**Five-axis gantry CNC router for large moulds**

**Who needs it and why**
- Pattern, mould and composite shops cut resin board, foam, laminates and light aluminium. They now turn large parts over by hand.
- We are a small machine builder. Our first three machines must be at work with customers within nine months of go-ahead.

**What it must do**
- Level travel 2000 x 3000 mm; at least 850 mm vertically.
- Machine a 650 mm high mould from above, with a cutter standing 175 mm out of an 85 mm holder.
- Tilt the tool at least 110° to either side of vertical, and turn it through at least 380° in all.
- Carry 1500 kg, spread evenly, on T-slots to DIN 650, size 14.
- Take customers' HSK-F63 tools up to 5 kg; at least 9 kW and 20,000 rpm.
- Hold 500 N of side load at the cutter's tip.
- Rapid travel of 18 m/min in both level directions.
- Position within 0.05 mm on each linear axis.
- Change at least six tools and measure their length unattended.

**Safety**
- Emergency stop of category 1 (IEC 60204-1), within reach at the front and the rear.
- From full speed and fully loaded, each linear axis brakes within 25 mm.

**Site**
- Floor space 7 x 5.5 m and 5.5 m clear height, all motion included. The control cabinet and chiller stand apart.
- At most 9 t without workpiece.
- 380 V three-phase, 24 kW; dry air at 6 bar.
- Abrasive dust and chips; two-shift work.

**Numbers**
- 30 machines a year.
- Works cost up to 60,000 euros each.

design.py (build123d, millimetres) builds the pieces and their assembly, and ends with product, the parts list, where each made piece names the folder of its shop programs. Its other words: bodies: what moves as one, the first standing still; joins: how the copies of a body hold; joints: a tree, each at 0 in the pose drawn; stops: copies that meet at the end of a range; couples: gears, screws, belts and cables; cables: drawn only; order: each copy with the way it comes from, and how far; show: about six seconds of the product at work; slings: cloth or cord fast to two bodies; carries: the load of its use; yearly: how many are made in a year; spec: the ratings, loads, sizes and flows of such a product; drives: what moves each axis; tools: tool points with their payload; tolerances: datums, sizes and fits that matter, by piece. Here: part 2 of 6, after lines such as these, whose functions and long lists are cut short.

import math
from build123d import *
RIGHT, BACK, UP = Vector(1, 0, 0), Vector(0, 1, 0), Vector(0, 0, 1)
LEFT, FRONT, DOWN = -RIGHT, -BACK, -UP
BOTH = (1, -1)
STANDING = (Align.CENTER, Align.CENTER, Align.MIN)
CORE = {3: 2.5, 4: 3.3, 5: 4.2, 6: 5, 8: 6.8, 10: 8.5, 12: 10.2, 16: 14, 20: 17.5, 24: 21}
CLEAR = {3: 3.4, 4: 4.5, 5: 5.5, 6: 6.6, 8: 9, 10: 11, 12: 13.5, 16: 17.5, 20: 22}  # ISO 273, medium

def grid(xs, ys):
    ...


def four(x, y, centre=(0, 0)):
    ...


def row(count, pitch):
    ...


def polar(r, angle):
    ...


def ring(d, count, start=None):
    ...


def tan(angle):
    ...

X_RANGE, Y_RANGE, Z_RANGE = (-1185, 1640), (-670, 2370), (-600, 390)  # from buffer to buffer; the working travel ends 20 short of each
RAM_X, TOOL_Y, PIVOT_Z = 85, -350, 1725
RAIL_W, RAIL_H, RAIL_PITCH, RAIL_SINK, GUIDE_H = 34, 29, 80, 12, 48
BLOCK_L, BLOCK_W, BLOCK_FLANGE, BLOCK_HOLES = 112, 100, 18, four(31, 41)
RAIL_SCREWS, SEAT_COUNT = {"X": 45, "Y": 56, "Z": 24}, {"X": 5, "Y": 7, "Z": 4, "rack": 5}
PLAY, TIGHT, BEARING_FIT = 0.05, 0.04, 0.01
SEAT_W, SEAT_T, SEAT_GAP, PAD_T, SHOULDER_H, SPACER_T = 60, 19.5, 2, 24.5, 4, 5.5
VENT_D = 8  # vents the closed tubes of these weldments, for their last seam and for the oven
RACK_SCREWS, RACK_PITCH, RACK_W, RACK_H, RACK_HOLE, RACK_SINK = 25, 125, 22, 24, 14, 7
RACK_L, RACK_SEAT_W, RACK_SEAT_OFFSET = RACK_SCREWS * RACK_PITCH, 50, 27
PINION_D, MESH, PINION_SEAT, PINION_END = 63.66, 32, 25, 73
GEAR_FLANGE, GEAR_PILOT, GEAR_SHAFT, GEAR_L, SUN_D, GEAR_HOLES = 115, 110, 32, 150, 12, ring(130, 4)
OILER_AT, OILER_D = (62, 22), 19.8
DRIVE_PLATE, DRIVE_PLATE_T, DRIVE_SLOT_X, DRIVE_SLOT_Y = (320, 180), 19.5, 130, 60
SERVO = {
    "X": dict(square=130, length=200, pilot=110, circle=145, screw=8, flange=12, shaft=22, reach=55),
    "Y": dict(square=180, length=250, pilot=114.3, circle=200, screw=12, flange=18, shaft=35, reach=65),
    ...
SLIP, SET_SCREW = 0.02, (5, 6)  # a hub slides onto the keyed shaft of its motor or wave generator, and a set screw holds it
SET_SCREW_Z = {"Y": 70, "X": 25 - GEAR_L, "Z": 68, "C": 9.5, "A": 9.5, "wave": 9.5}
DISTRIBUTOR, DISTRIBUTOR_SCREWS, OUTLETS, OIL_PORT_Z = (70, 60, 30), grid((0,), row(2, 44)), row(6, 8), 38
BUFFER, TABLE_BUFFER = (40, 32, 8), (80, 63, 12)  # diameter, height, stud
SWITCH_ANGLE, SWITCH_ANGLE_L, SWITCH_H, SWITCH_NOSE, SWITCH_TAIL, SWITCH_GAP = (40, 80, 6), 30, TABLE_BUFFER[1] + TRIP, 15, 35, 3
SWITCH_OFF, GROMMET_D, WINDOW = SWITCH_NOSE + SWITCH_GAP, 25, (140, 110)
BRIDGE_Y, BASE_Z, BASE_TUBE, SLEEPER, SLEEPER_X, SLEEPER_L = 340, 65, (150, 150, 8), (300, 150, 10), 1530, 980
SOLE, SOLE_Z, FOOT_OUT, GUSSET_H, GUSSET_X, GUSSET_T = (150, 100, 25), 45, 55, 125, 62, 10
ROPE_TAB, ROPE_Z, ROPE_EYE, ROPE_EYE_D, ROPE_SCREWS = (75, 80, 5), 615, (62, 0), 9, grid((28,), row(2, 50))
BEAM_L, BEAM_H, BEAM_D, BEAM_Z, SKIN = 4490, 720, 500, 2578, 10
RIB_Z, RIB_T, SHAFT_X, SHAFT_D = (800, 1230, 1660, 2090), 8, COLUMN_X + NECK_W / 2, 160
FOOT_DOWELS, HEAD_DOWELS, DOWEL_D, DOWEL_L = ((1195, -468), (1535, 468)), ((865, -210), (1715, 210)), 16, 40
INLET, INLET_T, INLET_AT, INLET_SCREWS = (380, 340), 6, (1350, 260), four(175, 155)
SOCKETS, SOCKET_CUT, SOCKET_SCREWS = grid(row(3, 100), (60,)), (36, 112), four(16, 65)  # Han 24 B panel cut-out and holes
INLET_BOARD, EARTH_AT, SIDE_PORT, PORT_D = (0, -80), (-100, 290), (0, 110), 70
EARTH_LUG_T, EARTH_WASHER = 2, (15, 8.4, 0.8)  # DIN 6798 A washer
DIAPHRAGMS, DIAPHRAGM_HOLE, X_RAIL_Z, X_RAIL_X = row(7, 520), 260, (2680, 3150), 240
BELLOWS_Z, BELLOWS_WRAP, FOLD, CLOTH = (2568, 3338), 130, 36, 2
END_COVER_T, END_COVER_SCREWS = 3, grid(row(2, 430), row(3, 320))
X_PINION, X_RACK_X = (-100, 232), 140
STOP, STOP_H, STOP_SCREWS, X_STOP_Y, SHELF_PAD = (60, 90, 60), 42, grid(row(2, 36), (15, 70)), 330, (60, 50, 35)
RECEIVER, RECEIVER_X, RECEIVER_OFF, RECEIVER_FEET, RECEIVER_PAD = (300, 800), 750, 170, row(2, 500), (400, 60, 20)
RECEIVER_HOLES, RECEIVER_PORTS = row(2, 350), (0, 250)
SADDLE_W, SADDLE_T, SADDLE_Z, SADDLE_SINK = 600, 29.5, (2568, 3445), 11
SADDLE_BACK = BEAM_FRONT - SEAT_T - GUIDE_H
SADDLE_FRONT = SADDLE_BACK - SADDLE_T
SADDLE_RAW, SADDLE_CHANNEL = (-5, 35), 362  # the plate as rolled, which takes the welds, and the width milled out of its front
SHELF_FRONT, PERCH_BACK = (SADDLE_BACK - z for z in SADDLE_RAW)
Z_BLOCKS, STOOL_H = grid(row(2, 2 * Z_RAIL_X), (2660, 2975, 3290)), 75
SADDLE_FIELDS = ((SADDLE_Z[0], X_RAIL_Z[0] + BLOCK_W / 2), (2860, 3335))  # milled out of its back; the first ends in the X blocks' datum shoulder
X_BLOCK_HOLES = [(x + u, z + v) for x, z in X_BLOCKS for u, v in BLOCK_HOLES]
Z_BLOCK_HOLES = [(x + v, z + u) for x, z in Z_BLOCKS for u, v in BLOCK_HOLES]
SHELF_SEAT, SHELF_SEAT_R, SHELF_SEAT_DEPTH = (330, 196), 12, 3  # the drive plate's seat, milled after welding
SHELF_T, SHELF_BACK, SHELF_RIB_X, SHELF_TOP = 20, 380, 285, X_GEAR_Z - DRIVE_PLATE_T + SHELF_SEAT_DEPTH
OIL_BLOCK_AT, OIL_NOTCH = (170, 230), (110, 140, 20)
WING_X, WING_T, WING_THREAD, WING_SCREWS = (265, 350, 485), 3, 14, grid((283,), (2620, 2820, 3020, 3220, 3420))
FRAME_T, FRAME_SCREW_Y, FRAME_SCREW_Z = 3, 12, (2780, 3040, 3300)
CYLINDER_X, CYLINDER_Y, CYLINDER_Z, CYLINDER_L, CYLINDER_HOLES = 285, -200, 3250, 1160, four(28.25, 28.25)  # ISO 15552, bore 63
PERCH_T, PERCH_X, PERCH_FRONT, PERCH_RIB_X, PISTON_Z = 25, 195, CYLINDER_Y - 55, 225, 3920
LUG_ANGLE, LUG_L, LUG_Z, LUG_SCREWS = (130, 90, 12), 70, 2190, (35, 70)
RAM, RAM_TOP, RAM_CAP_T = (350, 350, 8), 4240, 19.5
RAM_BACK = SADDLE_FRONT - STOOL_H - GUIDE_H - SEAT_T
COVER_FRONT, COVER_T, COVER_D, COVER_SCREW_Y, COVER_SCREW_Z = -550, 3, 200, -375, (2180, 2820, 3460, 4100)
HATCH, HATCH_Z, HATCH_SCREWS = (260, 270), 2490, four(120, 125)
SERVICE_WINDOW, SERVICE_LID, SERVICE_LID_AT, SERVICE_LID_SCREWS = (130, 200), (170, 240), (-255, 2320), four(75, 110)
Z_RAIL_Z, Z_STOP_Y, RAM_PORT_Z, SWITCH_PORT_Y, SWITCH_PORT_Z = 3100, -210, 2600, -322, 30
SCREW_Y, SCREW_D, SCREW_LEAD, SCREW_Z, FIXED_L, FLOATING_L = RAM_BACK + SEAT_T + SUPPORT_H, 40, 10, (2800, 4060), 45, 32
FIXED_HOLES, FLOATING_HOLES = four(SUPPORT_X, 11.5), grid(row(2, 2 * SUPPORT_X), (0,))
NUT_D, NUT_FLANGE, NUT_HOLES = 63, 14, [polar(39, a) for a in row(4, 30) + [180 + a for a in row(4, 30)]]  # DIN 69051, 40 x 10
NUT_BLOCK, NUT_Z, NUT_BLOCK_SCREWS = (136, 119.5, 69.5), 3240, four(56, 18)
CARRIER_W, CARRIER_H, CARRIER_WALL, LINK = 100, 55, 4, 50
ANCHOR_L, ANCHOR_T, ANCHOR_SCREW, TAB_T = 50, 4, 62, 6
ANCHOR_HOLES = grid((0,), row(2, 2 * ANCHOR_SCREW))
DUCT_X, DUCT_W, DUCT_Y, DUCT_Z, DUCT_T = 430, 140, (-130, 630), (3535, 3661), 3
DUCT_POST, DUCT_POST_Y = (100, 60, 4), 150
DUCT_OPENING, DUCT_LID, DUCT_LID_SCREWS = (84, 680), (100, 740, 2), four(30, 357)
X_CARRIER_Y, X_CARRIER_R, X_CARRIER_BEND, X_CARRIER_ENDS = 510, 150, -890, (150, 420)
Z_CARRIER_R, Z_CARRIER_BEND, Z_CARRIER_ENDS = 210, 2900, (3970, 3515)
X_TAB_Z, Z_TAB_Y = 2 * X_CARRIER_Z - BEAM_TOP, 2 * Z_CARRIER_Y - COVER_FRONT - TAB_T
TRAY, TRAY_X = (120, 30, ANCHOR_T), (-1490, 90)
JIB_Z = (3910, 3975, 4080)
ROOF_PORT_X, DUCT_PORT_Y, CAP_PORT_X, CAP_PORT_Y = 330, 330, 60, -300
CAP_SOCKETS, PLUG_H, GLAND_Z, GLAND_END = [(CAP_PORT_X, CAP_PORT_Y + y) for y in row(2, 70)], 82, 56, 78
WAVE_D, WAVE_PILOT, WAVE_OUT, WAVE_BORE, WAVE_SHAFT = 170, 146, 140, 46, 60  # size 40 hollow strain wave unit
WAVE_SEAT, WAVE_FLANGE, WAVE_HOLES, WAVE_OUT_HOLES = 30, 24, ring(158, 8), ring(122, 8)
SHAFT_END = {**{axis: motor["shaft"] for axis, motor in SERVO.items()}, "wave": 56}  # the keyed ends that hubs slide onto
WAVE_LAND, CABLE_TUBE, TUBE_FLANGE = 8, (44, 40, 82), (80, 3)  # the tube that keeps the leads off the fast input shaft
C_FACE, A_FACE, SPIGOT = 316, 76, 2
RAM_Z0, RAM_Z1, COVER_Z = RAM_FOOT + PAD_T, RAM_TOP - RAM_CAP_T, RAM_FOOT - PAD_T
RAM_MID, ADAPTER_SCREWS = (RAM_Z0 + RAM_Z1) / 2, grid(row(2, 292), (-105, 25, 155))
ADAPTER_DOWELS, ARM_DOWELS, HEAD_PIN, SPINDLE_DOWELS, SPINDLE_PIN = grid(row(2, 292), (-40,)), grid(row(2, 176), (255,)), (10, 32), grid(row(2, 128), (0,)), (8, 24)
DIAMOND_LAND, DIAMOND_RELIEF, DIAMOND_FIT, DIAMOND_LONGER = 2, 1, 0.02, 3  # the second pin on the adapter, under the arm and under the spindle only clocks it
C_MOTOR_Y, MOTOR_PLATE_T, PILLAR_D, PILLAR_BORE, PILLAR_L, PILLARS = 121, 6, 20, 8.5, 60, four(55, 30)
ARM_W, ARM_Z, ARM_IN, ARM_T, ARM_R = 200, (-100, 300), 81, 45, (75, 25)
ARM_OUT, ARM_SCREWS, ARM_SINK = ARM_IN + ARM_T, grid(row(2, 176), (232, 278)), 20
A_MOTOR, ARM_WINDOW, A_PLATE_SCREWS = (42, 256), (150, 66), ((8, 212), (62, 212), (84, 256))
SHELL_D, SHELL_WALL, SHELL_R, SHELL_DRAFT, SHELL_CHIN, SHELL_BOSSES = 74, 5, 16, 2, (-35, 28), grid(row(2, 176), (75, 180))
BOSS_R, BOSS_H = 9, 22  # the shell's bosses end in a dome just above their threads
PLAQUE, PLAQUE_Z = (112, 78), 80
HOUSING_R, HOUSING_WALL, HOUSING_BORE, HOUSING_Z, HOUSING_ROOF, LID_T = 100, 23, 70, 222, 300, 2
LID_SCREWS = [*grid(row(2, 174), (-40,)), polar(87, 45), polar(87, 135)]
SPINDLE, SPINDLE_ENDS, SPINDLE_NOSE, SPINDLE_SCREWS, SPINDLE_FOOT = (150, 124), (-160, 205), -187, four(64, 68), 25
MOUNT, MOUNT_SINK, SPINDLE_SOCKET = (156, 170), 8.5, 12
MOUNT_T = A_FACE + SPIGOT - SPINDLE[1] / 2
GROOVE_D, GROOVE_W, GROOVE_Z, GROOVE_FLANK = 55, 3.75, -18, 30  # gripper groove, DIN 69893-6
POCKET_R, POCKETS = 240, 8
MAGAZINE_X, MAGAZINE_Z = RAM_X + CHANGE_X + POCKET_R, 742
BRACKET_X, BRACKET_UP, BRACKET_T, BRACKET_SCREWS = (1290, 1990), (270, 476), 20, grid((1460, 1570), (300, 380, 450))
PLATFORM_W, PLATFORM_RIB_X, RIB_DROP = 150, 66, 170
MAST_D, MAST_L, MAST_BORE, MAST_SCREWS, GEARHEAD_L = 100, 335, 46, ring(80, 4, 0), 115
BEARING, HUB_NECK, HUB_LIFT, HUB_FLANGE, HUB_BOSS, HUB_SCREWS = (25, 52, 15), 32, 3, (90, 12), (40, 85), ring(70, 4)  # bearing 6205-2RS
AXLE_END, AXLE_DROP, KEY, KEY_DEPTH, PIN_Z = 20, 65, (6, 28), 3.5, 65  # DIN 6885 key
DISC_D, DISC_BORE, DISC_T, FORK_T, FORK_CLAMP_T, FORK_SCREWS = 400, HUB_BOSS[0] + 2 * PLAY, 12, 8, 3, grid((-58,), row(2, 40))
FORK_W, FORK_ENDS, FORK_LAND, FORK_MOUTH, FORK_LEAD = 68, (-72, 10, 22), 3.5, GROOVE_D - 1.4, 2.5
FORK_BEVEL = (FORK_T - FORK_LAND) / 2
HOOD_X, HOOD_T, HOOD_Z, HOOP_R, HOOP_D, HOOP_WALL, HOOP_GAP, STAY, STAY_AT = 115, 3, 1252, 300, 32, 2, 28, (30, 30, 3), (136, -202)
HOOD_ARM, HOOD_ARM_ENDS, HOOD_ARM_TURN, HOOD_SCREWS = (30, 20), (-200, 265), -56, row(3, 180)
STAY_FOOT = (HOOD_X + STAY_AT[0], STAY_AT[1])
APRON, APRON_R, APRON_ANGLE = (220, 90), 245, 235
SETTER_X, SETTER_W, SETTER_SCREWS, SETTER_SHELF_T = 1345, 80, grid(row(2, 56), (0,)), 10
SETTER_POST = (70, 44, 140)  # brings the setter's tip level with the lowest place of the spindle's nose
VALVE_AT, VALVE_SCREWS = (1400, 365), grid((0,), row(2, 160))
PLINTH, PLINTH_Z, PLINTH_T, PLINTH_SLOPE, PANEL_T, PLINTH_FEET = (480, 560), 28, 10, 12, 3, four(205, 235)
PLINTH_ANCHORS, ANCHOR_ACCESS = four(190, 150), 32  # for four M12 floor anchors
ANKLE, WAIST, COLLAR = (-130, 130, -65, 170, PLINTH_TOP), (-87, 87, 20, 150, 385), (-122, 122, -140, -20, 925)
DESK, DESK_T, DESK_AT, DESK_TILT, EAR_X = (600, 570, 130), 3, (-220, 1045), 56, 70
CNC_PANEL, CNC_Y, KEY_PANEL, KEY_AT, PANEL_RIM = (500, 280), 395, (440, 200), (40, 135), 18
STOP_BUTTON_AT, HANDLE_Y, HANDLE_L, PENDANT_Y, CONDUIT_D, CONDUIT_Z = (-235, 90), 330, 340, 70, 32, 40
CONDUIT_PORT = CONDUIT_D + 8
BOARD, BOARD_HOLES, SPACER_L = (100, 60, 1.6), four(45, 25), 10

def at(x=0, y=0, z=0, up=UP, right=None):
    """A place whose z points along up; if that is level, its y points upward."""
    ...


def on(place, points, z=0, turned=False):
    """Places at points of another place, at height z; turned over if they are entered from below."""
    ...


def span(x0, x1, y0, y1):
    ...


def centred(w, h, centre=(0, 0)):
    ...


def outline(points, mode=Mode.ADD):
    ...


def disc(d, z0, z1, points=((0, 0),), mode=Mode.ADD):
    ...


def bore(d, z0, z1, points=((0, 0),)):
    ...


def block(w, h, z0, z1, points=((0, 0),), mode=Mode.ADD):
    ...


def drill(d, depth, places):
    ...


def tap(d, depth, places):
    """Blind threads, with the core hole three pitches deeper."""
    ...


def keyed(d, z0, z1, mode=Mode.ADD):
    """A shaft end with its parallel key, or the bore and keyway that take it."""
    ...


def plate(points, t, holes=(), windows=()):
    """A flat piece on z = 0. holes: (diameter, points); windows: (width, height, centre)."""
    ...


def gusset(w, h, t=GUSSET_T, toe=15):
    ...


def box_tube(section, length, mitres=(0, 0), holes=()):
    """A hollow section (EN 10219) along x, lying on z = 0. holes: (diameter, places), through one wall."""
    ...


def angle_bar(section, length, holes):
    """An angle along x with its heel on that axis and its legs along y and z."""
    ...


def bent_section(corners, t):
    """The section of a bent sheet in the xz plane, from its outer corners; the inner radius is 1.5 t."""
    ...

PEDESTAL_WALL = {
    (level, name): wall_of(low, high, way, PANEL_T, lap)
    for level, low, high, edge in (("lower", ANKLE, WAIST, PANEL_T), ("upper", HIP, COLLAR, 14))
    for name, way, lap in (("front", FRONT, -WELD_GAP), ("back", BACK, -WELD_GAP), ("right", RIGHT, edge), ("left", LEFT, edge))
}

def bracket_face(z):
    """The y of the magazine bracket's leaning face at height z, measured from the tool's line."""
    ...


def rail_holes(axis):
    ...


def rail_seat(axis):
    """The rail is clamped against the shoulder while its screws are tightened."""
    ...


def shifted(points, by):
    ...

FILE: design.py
def make_beam_end():
    return plate(centred(BEAM_D - 2 * SKIN, BEAM_H - 2 * SKIN), RIB_T, [(DIAPHRAGM_HOLE, [(0, 0)]), (6, END_COVER_SCREWS)])


def make_beam_cover():
    middle = BEAM_Z + BEAM_H / 2
    return plate(span(-BRIDGE_Y, BEAM_D / 2, BELLOWS_Z[0] - middle, BELLOWS_Z[1] - middle), END_COVER_T, [(CLEAR[6], END_COVER_SCREWS)])


def make_x_rail_seat():
    return rail_seat("X")


def make_receiver_pad():
    return plate(centred(*RECEIVER_PAD[:2]), RECEIVER_PAD[2], [(10, grid(RECEIVER_HOLES, (0,)))])


def make_carrier_tray():
    w, h, wall = TRAY
    with BuildPart() as piece:
        block(TRAY_X[1] - TRAY_X[0], w, 0, h)
        block(TRAY_X[1] - TRAY_X[0], w - 2 * wall, wall, h, mode=Mode.SUBTRACT)
    return piece.part


def make_end_stop():
    """Carries a rubber buffer on its face y = 0."""
    w, length, h = STOP
    with BuildPart() as piece:
        block(w, length, 0, h, [(0, length / 2)])
        bore(CLEAR[8], 0, h, STOP_SCREWS)
        tap(BUFFER[2], 18, [at(0, 0, STOP_H, FRONT)])
    return piece.part


def make_switch_bracket():
    """Holds a limit switch, M12 x 1, beside the way of what trips it."""
    return angle_bar(SWITCH_ANGLE, SWITCH_ANGLE_L, [(12, [at(0, 0, SWITCH_H, FRONT)])])


# ================ Saddle ================

DUCT_SECTION = [(-DUCT_W / 2, DUCT_Z[1] - DUCT_Z[0]), (-DUCT_W / 2, 0), (DUCT_W / 2, 0), (DUCT_W / 2, DUCT_Z[1] - DUCT_Z[0])]
SADDLE_MID = sum(SADDLE_Z) / 2
WING_HOLES = [(k * x, z - SADDLE_MID) for k in BOTH for x, z in WING_SCREWS]


def make_saddle_plate():
    """z = 0 is the face on the X blocks."""
    down, length, (back, front) = (0, -SADDLE_MID), SADDLE_Z[1] - SADDLE_Z[0], SADDLE_RAW
    with BuildPart() as piece:
        block(SADDLE_W, length, back, front)
        block(SADDLE_CHANNEL, length, SADDLE_T, front, mode=Mode.SUBTRACT)
        for low, high in SADDLE_FIELDS:
            block(SADDLE_W, high - low, back, 0, [(0, (low + high) / 2 - SADDLE_MID)], Mode.SUBTRACT)
        bore(CLEAR[10], back, front, shifted(X_BLOCK_HOLES + Z_BLOCK_HOLES, down))
        bore(18, SADDLE_T - SADDLE_SINK, front, shifted(X_BLOCK_HOLES, down))
        bore(CLEAR[12], back, front, shifted(NUT_BLOCK_SCREWS, (0, NUT_Z + NUT_BLOCK[2] / 2 - SADDLE_MID)))
        drill(6, WING_THREAD, on(at(), WING_HOLES, front))
        bore(CORE[6], back, front, WING_HOLES)
        tap(5, 12, [at(k * SADDLE_W / 2, z - SADDLE_MID, SADDLE_BACK - FRAME_SCREW_Y, RIGHT * k) for k in BOTH for z in FRAME_SCREW_Z])
    return piece.part


def make_saddle_shelf():
    """The drive's seat is milled square to the X blocks' seats, so that the pinion bears on its whole width."""
    half, ear, (y0, y1) = SADDLE_W / 2, DUCT_X + 60, (DUCT_POST_Y - 65, DUCT_POST_Y + 65)
    notch = [(x, SHELF_FRONT + y) for x, y in ((OIL_NOTCH[0], 0), (OIL_NOTCH[0], OIL_NOTCH[2]), (OIL_NOTCH[1], OIL_NOTCH[2]), (OIL_NOTCH[1], 0))]
    points = [(-half, SHELF_FRONT), *notch, (half, SHELF_FRONT), (ear, y0), (ear, y1), (half, y1 + 50), (half, SHELF_BACK), (-half, SHELF_BACK)]
    with BuildPart() as piece:
        add(plate(points, SHELF_T, [(160, [X_PINION]), (12, four(DRIVE_SLOT_X, DRIVE_SLOT_Y, X_PINION)), (5, shifted(DISTRIBUTOR_SCREWS, OIL_BLOCK_AT))]))
        with BuildSketch(Plane.XY.offset(SHELF_T)), Locations(X_PINION):
            RectangleRounded(*SHELF_SEAT, SHELF_SEAT_R)
        extrude(amount=-SHELF_SEAT_DEPTH, mode=Mode.SUBTRACT)
    return piece.part


def make_shelf_pad():
    return plate(centred(*SHELF_PAD[:2]), SHELF_PAD[2])


def make_shelf_rib():
    return gusset(240, 70)


def make_cylinder_perch():
    reach = CYLINDER_Y - PERCH_BACK
    points = [(PERCH_X, 0), (PERCH_X, PERCH_FRONT - PERCH_BACK), (CYLINDER_X + 45, PERCH_FRONT - PERCH_BACK), (CYLINDER_X + 45, reach + 50), (260, -20), (260, 0)]
    return plate(points, PERCH_T, [(48, [(CYLINDER_X, reach)]), (CLEAR[8], shifted(CYLINDER_HOLES, (CYLINDER_X, reach)))])


def make_perch_rib():
    return gusset(150, 150)


def make_block_stool():
    return plate(centred(90, BLOCK_W + 10), STOOL_H, [(CLEAR[10], BLOCK_HOLES)])


def make_nut_block():
    w, d, h = NUT_BLOCK
    back = SADDLE_FRONT - SPACER_T - SCREW_Y
    with BuildPart() as piece:
        block(w, d, 0, h, [(0, back - d / 2)])
        bore(NUT_D + PLAY, 0, h)
        chamfer(piece.edges().filter_by(GeomType.CIRCLE).sort_by(Axis.Z)[-1], 0.5)
        tap(8, 20, on(at(), NUT_HOLES, h))
        tap(12, 24, [at(x, back, h / 2 + z, BACK) for x, z in NUT_BLOCK_SCREWS])
    return piece.part


def make_nut_spacer():
    """Ground to the gap that is measured with the ram at each end of its travel."""
    return plate(centred(NUT_BLOCK[0], 66), SPACER_T, [(CLEAR[12], NUT_BLOCK_SCREWS)])


def make_saddle_wing():
    """The folded bellows gathers behind it."""
    x0, x1, x2 = WING_X
    points = [(x0, SADDLE_Z[0]), (x2, SADDLE_Z[0]), (x2, BELLOWS_Z[1]), (x1, BELLOWS_Z[1]), (x1, SADDLE_Z[1]), (x0, SADDLE_Z[1])]
    return plate(shifted(points, (0, -SADDLE_MID)), WING_T, [(CLEAR[6], shifted(WING_SCREWS, (0, -SADDLE_MID)))])


def make_bellows_frame():
    h, w = BELLOWS_Z[1] - BELLOWS_Z[0], FOLD + CLOTH
    points = [(0, 0), (w, 0), (w, h - w), (BELLOWS_WRAP, h - w), (BELLOWS_WRAP, h), (0, h)]
    return plate(points, FRAME_T, [(CLEAR[5], [(FRAME_SCREW_Y, z - BELLOWS_Z[0]) for z in FRAME_SCREW_Z])])


def make_duct_post():
    return box_tube(DUCT_POST, DUCT_Z[0] - SHELF_TOP)


def make_duct_floor():
    return plate(span(*row(2, DUCT_W - 2 * DUCT_T), Z_TAB_Y, DUCT_Y[1]), TAB_T, [(PORT_D, [(0, DUCT_PORT_Y)]), (VENT_D, [(0, DUCT_POST_Y)])])


def make_duct():
    """Drawn open side up, about its middle; the window takes the leads from the X carrier."""
    with BuildPart() as piece:
        extrude(bent_section(DUCT_SECTION, DUCT_T), (DUCT_Y[1] - DUCT_Y[0]) / 2, both=True)
        with BuildSketch(Plane.YZ.offset(DUCT_W / 2)):
            with Locations((X_CARRIER_Y - sum(DUCT_Y) / 2, 46)):
                RectangleRounded(CARRIER_W, 60, 6)
        extrude(amount=-DUCT_T, mode=Mode.SUBTRACT)
        with BuildSketch():
            RectangleRounded(*DUCT_OPENING, 10)
        extrude(amount=DUCT_T, mode=Mode.SUBTRACT)
        bore(4, 0, DUCT_T, DUCT_LID_SCREWS)
    return piece.part


def make_duct_lid():
    return plate(centred(*DUCT_LID[:2]), DUCT_LID[2], [(CLEAR[4], DUCT_LID_SCREWS)])


def make_duct_cap():
    return plate(centred(DUCT_W, DUCT_Z[1] - DUCT_Z[0]), DUCT_T)


def make_x_anchor_tab():
    reach = RAM_X + DUCT_X - DUCT_W / 2 - X_CARRIER_ENDS[1] + ANCHOR_L / 2
    return plate(span(-ANCHOR_L / 2, reach + 18, *row(2, DUCT_W + 10)), TAB_T, [(6, ANCHOR_HOLES)])


def make_z_anchor_tab():
    return plate(span(-ANCHOR_L / 2, DUCT_Z[0] - Z_CARRIER_ENDS[1] + ANCHOR_L / 2, *row(2, DUCT_W + 4)), TAB_T, [(6, ANCHOR_HOLES)])


# ================ Ram ================

Z_STOPS = ((1, CYLINDER_Z - Z_RANGE[0] + BUFFER[1]), (-1, CYLINDER_Z - PERCH_T - Z_RANGE[1] - BUFFER[1]))
RAM_PLAN = span(*row(2, RAM[0]), COVER_FRONT + COVER_T - TOOL_Y, RAM_BACK - TOOL_Y)


def make_ram_tube():
    """Drawn lying on its back: x is up the ram, y to the left and z to the front."""

    def flank(side, y, z):
        return at(z - RAM_MID, -side * RAM[0] / 2, RAM_BACK - y, FRONT * side)

    cover = [flank(k, COVER_SCREW_Y, z) for k in BOTH for z in COVER_SCREW_Z]
    lugs = [flank(k, CYLINDER_Y, LUG_Z - drop) for k in BOTH for drop in LUG_SCREWS]
    stops = [flank(-1, Z_STOP_Y + u, z + k * v) for k, z in Z_STOPS for u, v in STOP_SCREWS]
    leads = [flank(-1, SWITCH_PORT_Y, z + k * SWITCH_PORT_Z) for k, z in Z_STOPS] + [at(RAM_PORT_Z - RAM_MID, 0, RAM[1])]
    board = [at(HATCH_Z + v - RAM_MID, u, RAM[1]) for u, v in BOARD_HOLES]
    lid = [flank(-1, *point) for point in shifted(SERVICE_LID_SCREWS, SERVICE_LID_AT)]
    with BuildPart() as piece:
        add(box_tube(RAM, RAM_Z1 - RAM_Z0, holes=[(6, cover + lid), (8, lugs + stops), (GROMMET_D, leads), (3, board)]))
        with BuildSketch(Plane(flank(-1, *SERVICE_LID_AT))):
            RectangleRounded(*SERVICE_WINDOW[::-1], 12)
        extrude(amount=-RAM[2], mode=Mode.SUBTRACT)
    return piece.part


def make_service_lid():
    """Shuts the window to the C motor's plugs, belt and tension screws; the motor's 75 W of loss leave through the tube's 3 m2 of wall."""
    return plate(centred(*SERVICE_LID), COVER_T, [(CLEAR[6], SERVICE_LID_SCREWS)])


def make_z_rail_seat():
    return rail_seat("Z")


def make_upper_screw_pad():
    return plate(centred(140, SEAT_W), SEAT_T, [(10, FIXED_HOLES)])


def make_lower_screw_pad():
    return plate(centred(140, SEAT_W), SEAT_T, [(10, FLOATING_HOLES)])


def make_ram_flange():
    return plate(RAM_PLAN, PAD_T, [(12, ADAPTER_SCREWS), (HEAD_PIN[0], ADAPTER_DOWELS)], [(240, 290, (0, 35))])


def make_ram_cap():
    """About the ball screw's axis; its tongue carries the Z motor."""
    half, back, front, motor = RAM[0] / 2, RAM_BACK - SCREW_Y, COVER_FRONT + COVER_T - SCREW_Y, SERVO["Z"]
    points = [(-half, front), (half, front), (half, back), (75, back + 40), (75, 70), (-75, 70), (-75, back + 40), (-half, back)]
    cuts = [(SOCKET_CUT[1] + 4, SOCKET_CUT[0] + 4, centre) for centre in CAP_SOCKETS]
    with BuildPart() as piece:
        add(plate(points, RAM_CAP_T, [(motor["pilot"] + PLAY, [(0, 0)]), (motor["screw"], ring(motor["circle"], 4))], cuts))
        tap(4, 10, on(at(), [(x + v, y + u) for x, y in CAP_SOCKETS for u, v in SOCKET_SCREWS], RAM_CAP_T))
    return piece.part


def make_ram_cover():
    """Longer than the brake, so its sides are welded on"""
    points = span(*row(2, RAM[0] + 2 * COVER_T), COVER_Z - HATCH_Z, RAM_TOP - HATCH_Z)
    return plate(points, COVER_T, [(CLEAR[5], HATCH_SCREWS)], [(HATCH[0] - 50, HATCH[1] - 50, (0, 0))])


def make_ram_cover_side():
    points = span(COVER_FRONT + COVER_T - COVER_SCREW_Y, COVER_FRONT + COVER_D - COVER_SCREW_Y, COVER_Z - RAM_MID, RAM_TOP - RAM_MID)
    return plate(points, COVER_T, [(CLEAR[6], [(0, z - RAM_MID) for z in COVER_SCREW_Z])])


def make_hatch():
    return plate(centred(*HATCH), COVER_T, [(CLEAR[5], HATCH_SCREWS)])


def make_carrier_jib():
    root, (z0, z1, z2) = RAM[0] / 2 + COVER_T - DUCT_X, (z - Z_CARRIER_ENDS[0] + ANCHOR_L / 2 for z in JIB_Z)
    half = DUCT_W / 2 + 2
    return plate([(root, z1), (-half, z1), (-half, z0), (half, z0), (half, z2), (root, z2)], TAB_T, [(6, [(v, u) for u, v in ANCHOR_HOLES])])


def make_jib_rib():
    return gusset(170, 150, TAB_T)


def make_rod_lug():
    rod = [at(0, CYLINDER_X - RAM[0] / 2, 0, DOWN)]
    return angle_bar(LUG_ANGLE, LUG_L, [(CLEAR[16], rod), (CLEAR[8], [at(0, 0, z, FRONT) for z in LUG_SCREWS])])


# ================ Head ================


def make_head_adapter():
    with BuildPart() as piece:
        with BuildSketch():
            outline(RAM_PLAN)
            Circle((WAVE_PILOT + PLAY) / 2, mode=Mode.SUBTRACT)
        extrude(amount=PAD_T)
        chamfer(piece.edges().filter_by(GeomType.CIRCLE).sort_by(Axis.Z)[-1], 0.5)
        bore(6, 0, PAD_T, WAVE_HOLES + shifted(PILLARS, (0, C_MOTOR_Y)))
        bore(CLEAR[12], 0, PAD_T, ADAPTER_SCREWS)
        drill(HEAD_PIN[0], HEAD_PIN[1] / 2 + 2, on(at(), ADAPTER_DOWELS, PAD_T))
    return piece.part


def motor_plate(points, axis, slots, screw):
    """About the motor's shaft; the slots tension the belt."""
    motor = SERVO[axis]
    with BuildPart() as piece:
        with BuildSketch() as face:
            outline(points)
            fillet(face.vertices(), 10)
            Circle(motor["pilot"] / 2 + 0.2, mode=Mode.SUBTRACT)
            with Locations(*slots):
                SlotCenterToCenter(3, CLEAR[screw] + 0.5, rotation=90, mode=Mode.SUBTRACT)
        extrude(amount=MOTOR_PLATE_T)
        bore(motor["screw"], 0, MOTOR_PLATE_T, ring(motor["circle"], 4))
    return piece.part


def make_c_motor_plate():
    return motor_plate(centred(134, 90), "C", PILLARS, 6)


def make_a_motor_plate():
    return motor_plate(span(-45, 50, -55, 33), "A", shifted(A_PLATE_SCREWS, (-A_MOTOR[0], -A_MOTOR[1])), 5)


def make_pillar():
    with BuildPart() as piece:
        disc(PILLAR_D, 0, PILLAR_L)
        bore(PILLAR_BORE, 0, PILLAR_L)
    return piece.part


def make_cable_tube():
    """Lines a reducer's hollow input shaft; its flange is clamped on the slow output, at z = 0."""
    outside, inside, length = CABLE_TUBE
    with BuildPart() as piece:
        disc(TUBE_FLANGE[0], -TUBE_FLANGE[1], 0)
        disc(WAVE_BORE - PLAY, 0, WAVE_LAND)
        disc(outside, WAVE_LAND, length)
        bore(inside, -TUBE_FLANGE[1], length)
        chamfer([end.inner_wires()[0].edge() for end in (piece.faces().sort_by(Axis.Z)[k] for k in (0, -1))], 1)
    return piece.part


def housing_plan(r):
    with BuildSketch() as plan:
        Circle(r)
        split(bisect_by=Plane.XZ, keep=Keep.BOTTOM)
        Rectangle(2 * r, ARM_IN, align=(Align.CENTER, Align.MAX))
    return plan.sketch


def make_c_housing():
    """Hangs on the C reducer's output and holds the A motor; z = 0 is its open underside."""
    height, roof = C_FACE + SPIGOT - HOUSING_Z, HOUSING_ROOF - HOUSING_Z
    with BuildPart() as piece:
        extrude(housing_plan(HOUSING_R), height)
        extrude(housing_plan(HOUSING_R - HOUSING_WALL), roof, mode=Mode.SUBTRACT)
        bore(WAVE_OUT + PLAY, height - SPIGOT, height)
        chamfer(piece.faces().sort_by(Axis.Z)[-1].inner_wires()[0].edges(), 0.5)
        bore(TUBE_FLANGE[0] + 0.5, height - SPIGOT - TUBE_FLANGE[1], height)
        bore(HOUSING_BORE, roof, height)
        bore(CLEAR[8], roof, height, WAVE_OUT_HOLES)
        tap(10, 24, [at(x, -ARM_IN, z - HOUSING_Z, FRONT) for x, z in ARM_SCREWS])
        drill(HEAD_PIN[0], HEAD_PIN[1] / 2 + 2, [at(x, -ARM_IN, z - HOUSING_Z, FRONT) for x, z in ARM_DOWELS])
        tap(4, 10, on(at(), LID_SCREWS, turned=True))
    return piece.part


def make_housing_lid():
    """Shuts the A motor and its belt off from the cut; the motor's 60 W of loss leave through its plate and the arm, which warms by 20 K."""
    with BuildPart() as piece:
        extrude(housing_plan(HOUSING_R), LID_T)
        bore(CLEAR[4], 0, LID_T, LID_SCREWS)
    return piece.part


def arm_outline(inset=0):
    with BuildSketch() as face:
        outline(span(*row(2, ARM_W - 2 * inset), ARM_Z[0] + inset, ARM_Z[1] - inset))
        fillet(face.vertices().group_by(Axis.Y)[0], ARM_R[0] - inset)
        fillet(face.vertices().group_by(Axis.Y)[-1], ARM_R[1] - inset)
    return face.sketch


def make_arm():
    """About the A axis; z = 0 is the face toward the spindle."""
    seat = A_FACE + WAVE_SEAT - ARM_IN
    with BuildPart() as piece:
        extrude(arm_outline(), ARM_T)
        bore(WAVE_D + 2, seat, ARM_T)
        bore(WAVE_PILOT + PLAY, 0, seat)
        chamfer(piece.faces().filter_by(Plane.XY).sort_by(Axis.Z)[1].inner_wires()[0].edges(), 0.5)
        with BuildSketch():
            with Locations((0, A_MOTOR[1])):
                RectangleRounded(*ARM_WINDOW, 9)
        extrude(amount=ARM_T, mode=Mode.SUBTRACT)
        bore(6, 0, seat, WAVE_HOLES)
        bore(CLEAR[10], 0, ARM_T, ARM_SCREWS)
        bore(18, ARM_T - ARM_SINK, ARM_T, ARM_SCREWS)
        bore(HEAD_PIN[0], 0, HEAD_PIN[1] / 2 + 2, ARM_DOWELS)
        bore(CLEAR[6], 0, ARM_T, SHELL_BOSSES)
        bore(11, 0, ARM_SINK, SHELL_BOSSES)
        tap(5, 12, on(at(), A_PLATE_SCREWS, ARM_T))
    return piece.part


def shell_form(inset):
    """The arm shell's outside, or with an inset the room in it."""
    with BuildPart() as form:
        extrude(arm_outline(inset), SHELL_D - inset, taper=SHELL_DRAFT)
        split(bisect_by=Plane((0, SHELL_CHIN[0], SHELL_D), z_dir=(0, -tan(SHELL_CHIN[1]), 1)).offset(-inset), keep=Keep.BOTTOM)
        fillet(form.faces().sort_by(Axis.Z)[-1].edges().sort_by(Axis.Y)[0], 3 * SHELL_R - inset)
        crown = [e for f in form.faces() if f.normal_at().Z > 0.5 for e in f.edges()]
        fillet([e for e in crown if sum(e.is_same(other) for other in crown) == 1], SHELL_R - inset)
    return form.part


def shell_casting():
    with BuildPart() as boss:
        disc(2 * BOSS_R, 0, BOSS_H + BOSS_R)
        fillet(boss.edges().sort_by(Axis.Z)[-1], BOSS_R - 1)
    with BuildPart() as room:
        add(shell_form(SHELL_WALL))
        with Locations(*[Location((x + math.copysign(3, x), y), 0 if x > 0 else 180) for x, y in SHELL_BOSSES]):
            add(boss.part, mode=Mode.SUBTRACT)
        fillet(room.edges(Select.NEW).filter_by_position(Axis.Z, 1, SHELL_D), 3)
    with BuildPart() as piece:
        add(shell_form(0))
        add(room.part, mode=Mode.SUBTRACT)
    return piece.part


def make_arm_shell():
    """The cast cover over the A belt and the cable loop."""
    with BuildPart() as piece:
        add(shell_casting())
        tap(6, 16, on(at(), SHELL_BOSSES, turned=True))
    return piece.part


def make_plaque():
    with BuildPart() as piece:
        with BuildSketch():
            SlotOverall(*PLAQUE)
        extrude(amount=2)
    return piece.part


def make_spindle_mount():
    """z = 0 is the face under the spindle."""
    with BuildPart() as piece:
        with BuildSketch():
            RectangleRounded(*MOUNT, 10)
        extrude(amount=MOUNT_T)
        bore(WAVE_OUT + PLAY, MOUNT_T - SPIGOT, MOUNT_T)
        chamfer(piece.faces().sort_by(Axis.Z)[-1].inner_wires()[0].edges(), 0.5)
        bore(TUBE_FLANGE[0] + 0.5, MOUNT_T - SPIGOT - TUBE_FLANGE[1], MOUNT_T)
        bore(WAVE_BORE, 0, MOUNT_T)
        bore(CLEAR[8], 0, MOUNT_T, WAVE_OUT_HOLES)
        bore(15, 0, MOUNT_SINK, WAVE_OUT_HOLES)
        bore(8, 0, MOUNT_T, SPINDLE_SCREWS)
        bore(SPINDLE_PIN[0], 0, MOUNT_T, SPINDLE_DOWELS)
    return piece.part


# ================ Magazine and services ================

AXLE_TOP = MAST_L + HUB_BOSS[1]
KEY_Z = KEY[1] / 2 + 6 - AXLE_DROP


def make_magazine_bracket():
    return plate(span(*BRACKET_X, *BRACKET_UP), BRACKET_T, [(CLEAR[10], BRACKET_SCREWS), (5, shifted(VALVE_SCREWS, VALVE_AT))])


def make_magazine_platform():
    """Its finger reaches out under the tray to carry the hood's stay."""
    half, back, (x, y) = PLATFORM_W / 2, bracket_face(MAGAZINE_Z - BRACKET_T), STAY_FOOT
    points = [(-half, -half), (15, -half), (x - 25, y - 25), (x + 25, y - 25), (x + 25, y + 25), (half, -10), (half, back), (-half, back)]
    return plate(points, BRACKET_T, [(CLEAR[8], MAST_SCREWS), (40, [(0, 0)])])


def bracket_rib(top, toe):
    return plate([(-toe, 0), (-toe, -15), (130, -RIB_DROP), (bracket_face(top - RIB_DROP), -RIB_DROP), (bracket_face(top), 0)], GUSSET_T)


def make_platform_rib():
    return bracket_rib(MAGAZINE_Z - BRACKET_T, -20)


def make_setter_shelf():
    return plate(span(*row(2, SETTER_W), -SETTER_W / 2, bracket_face(MAGAZINE_Z - SETTER_SHELF_T)), SETTER_SHELF_T)


def make_setter_post():
    w, d, h = SETTER_POST
    with BuildPart() as piece:
        block(w, d, 0, h)
        tap(5, 12, on(at(), SETTER_SCREWS, h))
    return piece.part


def make_setter_rib():
    return bracket_rib(MAGAZINE_Z - SETTER_SHELF_T, SETTER_W / 2)


def make_mast():
    with BuildPart() as piece:
        disc(MAST_D, 0, MAST_L)
        bore(MAST_BORE, 0, MAST_L)
        drill(BEARING[1], BEARING[2], [at(up=DOWN), at(z=MAST_L)])
        ends = piece.edges().filter_by(GeomType.CIRCLE).group_by(Axis.Z)
        chamfer([e for e in ends[0] + ends[-1] if e.radius < MAST_D / 2 - 1], 0.5)
        tap(8, 24, on(at(), MAST_SCREWS, turned=True))
    return piece.part


def make_magazine_axle():
    with BuildPart() as piece:
        disc(BEARING[0] - SLIP, MAST_L, AXLE_TOP)
        disc(BEARING[0] + BEARING_FIT, 0, MAST_L)
        disc(AXLE_END - PLAY, -AXLE_DROP, 0)
        ends = piece.edges().filter_by(GeomType.CIRCLE).sort_by(Axis.Z)
        chamfer([ends[0], ends[-1]], 1)
        drill(6, BEARING[0] + 2, [at(BEARING[0] / 2 + 1, 0, MAST_L + PIN_Z, RIGHT)])
        with BuildSketch(Plane.YZ.offset(AXLE_END / 2 - KEY_DEPTH)):
            with Locations((0, KEY_Z)):
                SlotOverall(KEY[1], KEY[0], rotation=90)
        extrude(amount=KEY[0], mode=Mode.SUBTRACT)
    return piece.part


def make_magazine_hub():
    with BuildPart() as piece:
        disc(HUB_NECK, 0, HUB_LIFT)
        disc(HUB_FLANGE[0], HUB_LIFT, HUB_LIFT + HUB_FLANGE[1])
        disc(HUB_BOSS[0], HUB_LIFT, HUB_BOSS[1])
        chamfer(piece.edges().sort_by(Axis.Z)[-1], 1)
        bore(BEARING[0], 0, HUB_BOSS[1])
        bore(6, HUB_LIFT, HUB_LIFT + HUB_FLANGE[1], HUB_SCREWS)
        drill(6, HUB_BOSS[0], [at(HUB_BOSS[0] / 2, 0, PIN_Z, RIGHT)])
    return piece.part


def make_tool_disc():
    with BuildPart() as piece:
        with BuildSketch():
            Circle(DISC_D / 2)
            Circle(DISC_BORE / 2, mode=Mode.SUBTRACT)
            with PolarLocations(POCKET_R, POCKETS):
                with Locations(*FORK_SCREWS):
                    Circle(3, mode=Mode.SUBTRACT)
        extrude(amount=DISC_T)
        bore(CLEAR[6], 0, DISC_T, HUB_SCREWS)
    return piece.part


def make_tool_fork():
    """Its fingers spring over an HSK-F63 holder, and their bevelled edge lies in its V groove."""
    (back, throat, tip), mouth, half = FORK_ENDS, FORK_MOUTH / 2, FORK_W / 2
    finger = [(0, mouth), (throat, mouth), (tip, mouth + FORK_LEAD), (tip, half), (back, half)]
    with BuildPart() as piece:
        with BuildSketch():
            outline(finger + [(x, -y) for x, y in finger[::-1]])
            Circle(GROOVE_D / 2, mode=Mode.SUBTRACT)
        extrude(amount=FORK_T)
        for end in (0, -1):
            face = piece.faces().sort_by(Axis.Z)[end]
            grip = [e for e in face.edges() if back < e.center().X < tip - 1 and abs(e.center().Y) < half - 1]
            chamfer(grip, FORK_BEVEL / tan(GROOVE_FLANK), FORK_BEVEL, reference=face)
        bore(CLEAR[6], 0, FORK_T, FORK_SCREWS)
    return piece.part


def make_fork_clamp():
    """Spreads the screws' load on the acetal"""
    return plate(centred(26, 66, (FORK_SCREWS[0][0], 0)), FORK_CLAMP_T, [(CLEAR[6], FORK_SCREWS)])


def guard_disc(holes):
    """Notched on the side where the spindle fetches its tools."""
    r = HOOP_R + HOOP_D / 4
    with BuildPart() as piece:
        with BuildSketch():
            Circle(r)
            with Locations((-r, 0)):
                RectangleRounded(160, 250, 20, mode=Mode.SUBTRACT)
        extrude(amount=HOOD_T)
        for d, points in holes:
            bore(d, 0, HOOD_T, shifted(points, (-HOOD_X, 0)))
    return piece.part


def make_magazine_tray():
    return guard_disc([(MAST_BORE, [(0, 0)]), (CLEAR[8], MAST_SCREWS), (50, [STAY_FOOT])])


def make_magazine_hood():
    return guard_disc([(CLEAR[6], shifted([polar(r, HOOD_ARM_TURN) for r in HOOD_SCREWS], (HOOD_X, 0)))])


def make_magazine_hoop():
    with BuildPart() as piece:
        with BuildSketch(Plane.XZ):
            with Locations((HOOP_R, 0)):
                Circle(HOOP_D / 2)
                Circle(HOOP_D / 2 - HOOP_WALL, mode=Mode.SUBTRACT)
        revolve(axis=Axis.Z, revolution_arc=360 - 2 * HOOP_GAP)
    return piece.part


def make_hood_stay():
    return box_tube(STAY, HOOD_Z - HOOD_ARM[1] - MAGAZINE_Z)

def make_hood_arm():
    return plate(span(*HOOD_ARM_ENDS, *row(2, HOOD_ARM[0])), HOOD_ARM[1], [(6, grid(HOOD_SCREWS, (0,)))])


def make_hood_apron():
    return plate(centred(*APRON, (0, -APRON[1] / 2)), HOOD_T)


def make_inlet_plate():
    screws = [point for centre in SOCKETS for point in shifted(SOCKET_SCREWS, centre)]
    return plate(centred(*INLET), INLET_T, [(CLEAR[6], INLET_SCREWS), (4, screws), (3, shifted(BOARD_HOLES, INLET_BOARD))], [(*SOCKET_CUT, p) for p in SOCKETS])


def make_sensor_board():
    """Feeds four 24 V switches and gathers their signals on one plug."""
    return plate(centred(*BOARD[:2]), BOARD[2], [(3.2, BOARD_HOLES)])


# ================ Console ================

DESK_PLACE = Pos(0, *DESK_AT) * Rot(DESK_TILT, 0, 0)
DESK_SECTION = [(0, DESK[2]), (0, 0), (DESK[1], 0), (DESK[1], DESK[2])]
BACK_SECTION = [(-DESK[0] / 2, DESK[2] - DESK_T), (-DESK[0] / 2, 0), (DESK[0] / 2, 0), (DESK[0] / 2, DESK[2] - DESK_T)]
PANELS = ((CNC_PANEL, (0, CNC_Y)), (KEY_PANEL, KEY_AT))
PLINTH_LIP, NECK_Y, DESK_PORT_Y = 4, -65, 85
PLINTH_RISE = PLINTH_LIP + PLINTH[1] * tan(PLINTH_SLOPE)


def panel_screws(size):
    return four(size[0] / 2 - PANEL_RIM / 2, size[1] / 2 - PANEL_RIM / 2)


def make_plinth_floor():
    return plate(centred(*PLINTH), PLINTH_T, [(10, PLINTH_FEET), (CLEAR[12], PLINTH_ANCHORS)])


def make_plinth_side():
    half = PLINTH[1] / 2
    return plate([(-half, 0), (half, 0), (half, PLINTH_RISE), (-half, PLINTH_LIP)], PANEL_T)


def make_plinth_back():
    return plate(span(*row(2, PLINTH[0] - 2 * PANEL_T), 0, math.floor(PLINTH_RISE) - 1), PANEL_T, [(CONDUIT_PORT, [(0, CONDUIT_Z)])])


def make_plinth_top():
    slope = math.cos(math.radians(PLINTH_SLOPE))
    access = [(x, round(y / slope)) for x, y in PLINTH_ANCHORS]
    return plate(centred(PLINTH[0], round(PLINTH[1] / slope)), PANEL_T, [(ANCHOR_ACCESS, access)], [(258, 232, (0, 58))])


def pedestal_wall(level, side, holes=()):
    return plate(PEDESTAL_WALL[level, side][1], PANEL_T, holes)


def make_lower_pedestal_front():
    return pedestal_wall("lower", "front")


def make_lower_pedestal_back():
    return pedestal_wall("lower", "back", [(CONDUIT_D + 18, [(0, CONDUIT_Z)])])


def make_lower_pedestal_side():
    return pedestal_wall("lower", "right")


def make_upper_pedestal_front():
    return pedestal_wall("upper", "front")


def make_upper_pedestal_back():
    return pedestal_wall("upper", "back")


def make_upper_pedestal_side():
    return pedestal_wall("upper", "right")


def pedestal_deck(room, port_y):
    return plate(span(room[0] - PANEL_T, room[1] + PANEL_T, room[2] - PANEL_T, room[3] + PANEL_T), PANEL_T, [(PORT_D, [(0, port_y)])])


def make_pedestal_waist():
    return pedestal_deck(WAIST, sum(WAIST[2:4]) / 2)


def make_pedestal_cap():
    return pedestal_deck(COLLAR, NECK_Y)


def make_desk_ear():
    """Cradles the desk's lower rear edge."""
    cradle = [(DESK_PLACE * Pos(0, y, z)).position for y, z in ((130, -DESK[2]), (0, -DESK[2]), (0, 30 - DESK[2]))]
    return plate([(COLLAR[2] + 5, 0), (COLLAR[3] - 5, 0), *[(p.Y, p.Z - COLLAR[4] - PANEL_T) for p in cradle]], TAB_T)


def make_desk_shell():
    """Drawn face down, with x up the face."""
    with BuildPart() as piece:
        extrude(bent_section(DESK_SECTION, DESK_T), DESK[0] / 2, both=True)
        for (w, h), (x, y) in PANELS:
            block(h - 2 * PANEL_RIM, w - 2 * PANEL_RIM, 0, DESK_T, [(y, x)], Mode.SUBTRACT)
            bore(CLEAR[5], 0, DESK_T, [(y + v, x + u) for u, v in panel_screws((w, h))])
        bore(22.5, 0, DESK_T, [STOP_BUTTON_AT[::-1]])  # IEC 60947-5-1 mounting hole
    return piece.part


def make_desk_back():
    with BuildPart() as piece:
        extrude(bent_section(BACK_SECTION, DESK_T), DESK[1] / 2 - DESK_T, both=True)
        chamfer(piece.edges().filter_by(Axis.X).group_by(Axis.Z)[-1], 2 * DESK_T)
        bore(PORT_D + 20, 0, DESK_T, [(0, DESK_PORT_Y - DESK[1] / 2)])
        drill(CLEAR[5], DESK_T, [at(k * DESK[0] / 2, HANDLE_Y - DESK[1] / 2 + y, DESK[2] / 2, RIGHT * k) for k in BOTH for y in row(2, HANDLE_L)])
    return piece.part


# ================ Bought parts ================


def hexagon(flats, z0, z1, mode=Mode.ADD):
    with BuildSketch(Plane.XY.offset(z0)) as face:
        RegularPolygon(flats / 2, 6, major_radius=False)
    extrude(face.sketch, z1 - z0, mode=mode)


def make_screw(standard, d, length):
    with BuildPart() as piece:
        disc(d, -length, 0)
        if standard == "ISO4017":
            hexagon(1.5 * d, 0, 0.625 * d)
        elif standard == "ISO4026":
            hexagon(d / 2, -0.4 * d, 0, Mode.SUBTRACT)
        elif standard == "ISO7380":
            Cone({4: 3.8, 5: 4.75, 6: 5.25}[d], 0.45 * d, 0.55 * d, align=STANDING)
            hexagon({4: 2.5, 5: 3, 6: 4}[d], 0.2 * d, d, Mode.SUBTRACT)
        else:
            disc({3: 5.5, 4: 7, 5: 8.5, 6: 10, 8: 13, 10: 16, 12: 18}[d], 0, d)
            hexagon({3: 2.5, 4: 3, 5: 4, 6: 5, 8: 6, 10: 8, 12: 10}[d], 0.45 * d, d, Mode.SUBTRACT)
    return piece.part


def sleeve(outside, inside, length):
    with BuildPart() as piece:
        disc(outside, 0, length)
        if inside:
            bore(inside, 0, length)
    return piece.part


def nut(d, height):
    with BuildPart() as piece:
        hexagon(1.5 * d, 0, height)
        bore(d, 0, height)
    return piece.part


def make_foot_nut():
    return nut(24, 21.5)


def make_rod_nut():
    return nut(16, 14.8)


def make_weld_nut():
    with BuildPart() as piece:
        hexagon(10, 0, 4)
        bore(5, 0, 4)
    return piece.part


def grommet(d, tight=TIGHT):
    with BuildPart() as piece:
        disc(d + 8, 0, 3)
        disc(d + tight, -SKIN, 0)
        bore(d - 4, -SKIN, 3)
    return piece.part


def make_cable_bush():
    return grommet(PORT_D)


def make_grommet():
    return grommet(GROMMET_D)


def make_conduit_grommet():
    return grommet(CONDUIT_PORT)


def make_rope_bush():
    return grommet(ROPE_EYE_D, 0.09)


def make_window_trim():
    with BuildPart() as piece:
        for grow, z0, z1, mode in ((4, 0, 3, Mode.ADD), (TIGHT, -SKIN, 0, Mode.ADD), (-2, -SKIN, 3, Mode.SUBTRACT)):
            with BuildSketch(Plane.XY.offset(z0)):
                RectangleRounded(WINDOW[0] + 2 * grow, WINDOW[1] + 2 * grow, SKIN + grow)
            extrude(amount=z1 - z0, mode=mode)
    return piece.part


def make_earth_lug():
    with BuildPart() as piece:
        disc(16, 0, EARTH_LUG_T)
        block(10, 12, 0, EARTH_LUG_T, [(0, -8)])
        block(10, 20, 0, 10, [(0, -24)])
        bore(8.4, 0, EARTH_LUG_T)
    return piece.part


def make_earth_washer():
    """Pressed flat; its teeth are left off"""
    return sleeve(*EARTH_WASHER)


def make_dowel():
    return sleeve(DOWEL_D, 0, DOWEL_L)


def make_hub_pin():
    return sleeve(6, 0, HUB_BOSS[0])


def make_head_dowel():
    return sleeve(HEAD_PIN[0], 0, HEAD_PIN[1])


def make_spindle_dowel():
    return sleeve(SPINDLE_PIN[0], 0, SPINDLE_PIN[1])


def diamond_pin(d, length):
    """Its round shank lies under z = 0; its head is relieved along x, the line to the round dowel. Longer than that dowel, it is captive between the floors of blind holes."""
    half = (length + DIAMOND_LONGER) / 2
    with BuildPart() as piece:
        with BuildSketch():
            side = [(DIAMOND_LAND / 2, -d / 2), (d / 2 - DIAMOND_RELIEF, 0), (DIAMOND_LAND / 2, d / 2)]
            outline(side + [(-x, -y) for x, y in side])
            Circle((d - PLAY) / 2, mode=Mode.INTERSECT)
        extrude(amount=half)
        disc(d + DIAMOND_FIT, -half, 0)
        ends = piece.faces().sort_by(Axis.Z)
        chamfer(ends[0].edges() + ends[-1].edges(), 0.5)
    return piece.part


def make_adapter_diamond_pin():
    return diamond_pin(*HEAD_PIN)


def make_arm_diamond_pin():
    return diamond_pin(*HEAD_PIN)


def make_spindle_diamond_pin():
    return diamond_pin(*SPINDLE_PIN)


def make_washer():
    return sleeve(24, 13, 2.5)


def make_levelling_foot():
    with BuildPart() as piece:
        disc(100, 0, 12)
        with Locations((0, 0, 12)):
            Cone(50, 20, 12, align=STANDING)
        disc(24, 24, 125)
        hexagon(17, 125, 140)
    return piece.part


def rail_section(play):
    half, top = RAIL_W / 2 + play, RAIL_H + play
    side = [(half, 0), (half, 9), (half - 5, 13), (half - 5, 17), (half, 21), (half, top - 3), (half - 3, top)]
    with BuildSketch(Plane.YZ) as section:
        outline(side + [(-y, z) for y, z in side[::-1]])
    return section.sketch


def make_rail(axis):
    with BuildPart() as piece:
        extrude(rail_section(0), RAIL_SCREWS[axis] * RAIL_PITCH / 2, both=True)
        with Locations(*on(at(), rail_holes(axis), RAIL_H)):
            CounterBoreHole(CLEAR[8] / 2, 7, RAIL_SINK, RAIL_H)
    return piece.part


def make_guide_block():
    with BuildPart() as piece:
        block(BLOCK_L, 68, 7.5, GUIDE_H - 2)
        block(80, BLOCK_W, GUIDE_H - BLOCK_FLANGE, GUIDE_H)
        extrude(rail_section(PLAY), BLOCK_L, both=True, mode=Mode.SUBTRACT)
        bore(10, GUIDE_H - BLOCK_FLANGE, GUIDE_H, BLOCK_HOLES)
        drill(4, 6, [at(k * BLOCK_L / 2, 0, OIL_PORT_Z, RIGHT * k) for k in BOTH])  # lubrication ports
    return piece.part


def make_rack():
    """Drawn to its pitch plane, y = 0, without its teeth"""
    with BuildPart() as piece:
        block(RACK_L, RACK_W, 0, RACK_H, [(0, -RACK_W / 2)])
        with Locations(*on(at(), grid(row(RACK_SCREWS, RACK_PITCH), (-RACK_HOLE,)), RACK_H)):
            CounterBoreHole(3.5, 5.5, RACK_SINK, RACK_H)
    return piece.part


def make_pinion():
    """Drawn to its pitch circle, without its teeth"""
    with BuildPart() as piece:
        disc(50, PINION_SEAT, PINION_END)
        disc(PINION_D, PINION_END - RACK_H, PINION_END)
        keyed(GEAR_SHAFT - TIGHT, PINION_SEAT, PINION_END, Mode.SUBTRACT)
    return piece.part


def make_rack_oiler():
    """A felt roll on a hollow stud; it wipes the rack's teeth, which stand 2 beyond the pitch plane."""
    with BuildPart() as piece:
        disc(8, 0, PINION_END - RACK_H)
        hexagon(13, DRIVE_PLATE_T, DRIVE_PLATE_T + 8)
        disc(OILER_D, PINION_END - RACK_H, PINION_END - 1)
    return piece.part


def make_distributor():
    """One inlet on top, and six metered outlets on each side."""
    w, d, h = DISTRIBUTOR
    with BuildPart() as piece:
        block(w, d, 0, h)
        hexagon(11, h, h + 6)
        disc(6, h + 6, h + 14)
        bore(CLEAR[5], 0, h, DISTRIBUTOR_SCREWS)
        drill(4, 6, [at(k * w / 2, y, h / 2, RIGHT * k) for k in BOTH for y in OUTLETS])
    return piece.part


def shaft_seat(shaft, z0, z1):
    """The keyed bore for a shaft's end, with a set screw's thread opposite the key."""
    keyed(SHAFT_END[shaft] + SLIP, z0, z1, Mode.SUBTRACT)
    drill(SET_SCREW[0], 40, [at(-40, 0, SET_SCREW_Z[shaft], LEFT)])


def make_reducer_case():
    motor = SERVO["X"]
    with BuildPart() as piece:
        disc(GEAR_PILOT, 0, 10)
        block(GEAR_FLANGE, GEAR_FLANGE, -25, 0)
        disc(GEAR_FLANGE - 3, -90, -25)
        block(motor["square"], motor["square"], -GEAR_L, -90)
        bore(45 + 2 * PLAY, -30, 10)
        bore(90 + 2 * PLAY, -70 - PLAY, -30 + PLAY)
        bore(56 + 2 * PLAY, -GEAR_L, -70)
        bore(70 + 2 * PLAY, -110 - PLAY, -100 + PLAY)
        bore(motor["pilot"] + PLAY, -GEAR_L, 6 - GEAR_L)
        bore(8, -20, 0, GEAR_HOLES)
        drill(10, 100, [at(-100, 0, SET_SCREW_Z["X"], LEFT), at(0, 100, SET_SCREW_Z["X"], BACK)])  # for the hex key
        bore(motor["screw"], -GEAR_L, 26 - GEAR_L, ring(motor["circle"], 4))
    return piece.part


def make_reducer_output():
    with BuildPart() as piece:
        disc(90, -70, -30)
        disc(45, -30, PINION_SEAT)
        keyed(GEAR_SHAFT, PINION_SEAT, PINION_END)
        bore(SUN_D + 2 * PLAY, -70, -44)
    return piece.part


def make_reducer_input():
    with BuildPart() as piece:
        disc(56, 10 - GEAR_L, -71)
        disc(70, -110, -100)
        disc(SUN_D, -71, -45)
        shaft_seat("X", -GEAR_L, SERVO["X"]["reach"] + 2 - GEAR_L)
    return piece.part


def servo_plugs(axis):
    """The mouths of the power plug and the encoder plug, on the motor's +x side."""
    s, length = SERVO[axis]["square"], SERVO[axis]["length"]
    return [(0.7 * s, 0, -0.68 * length), (0.6 * s, 0, -0.9 * length)]
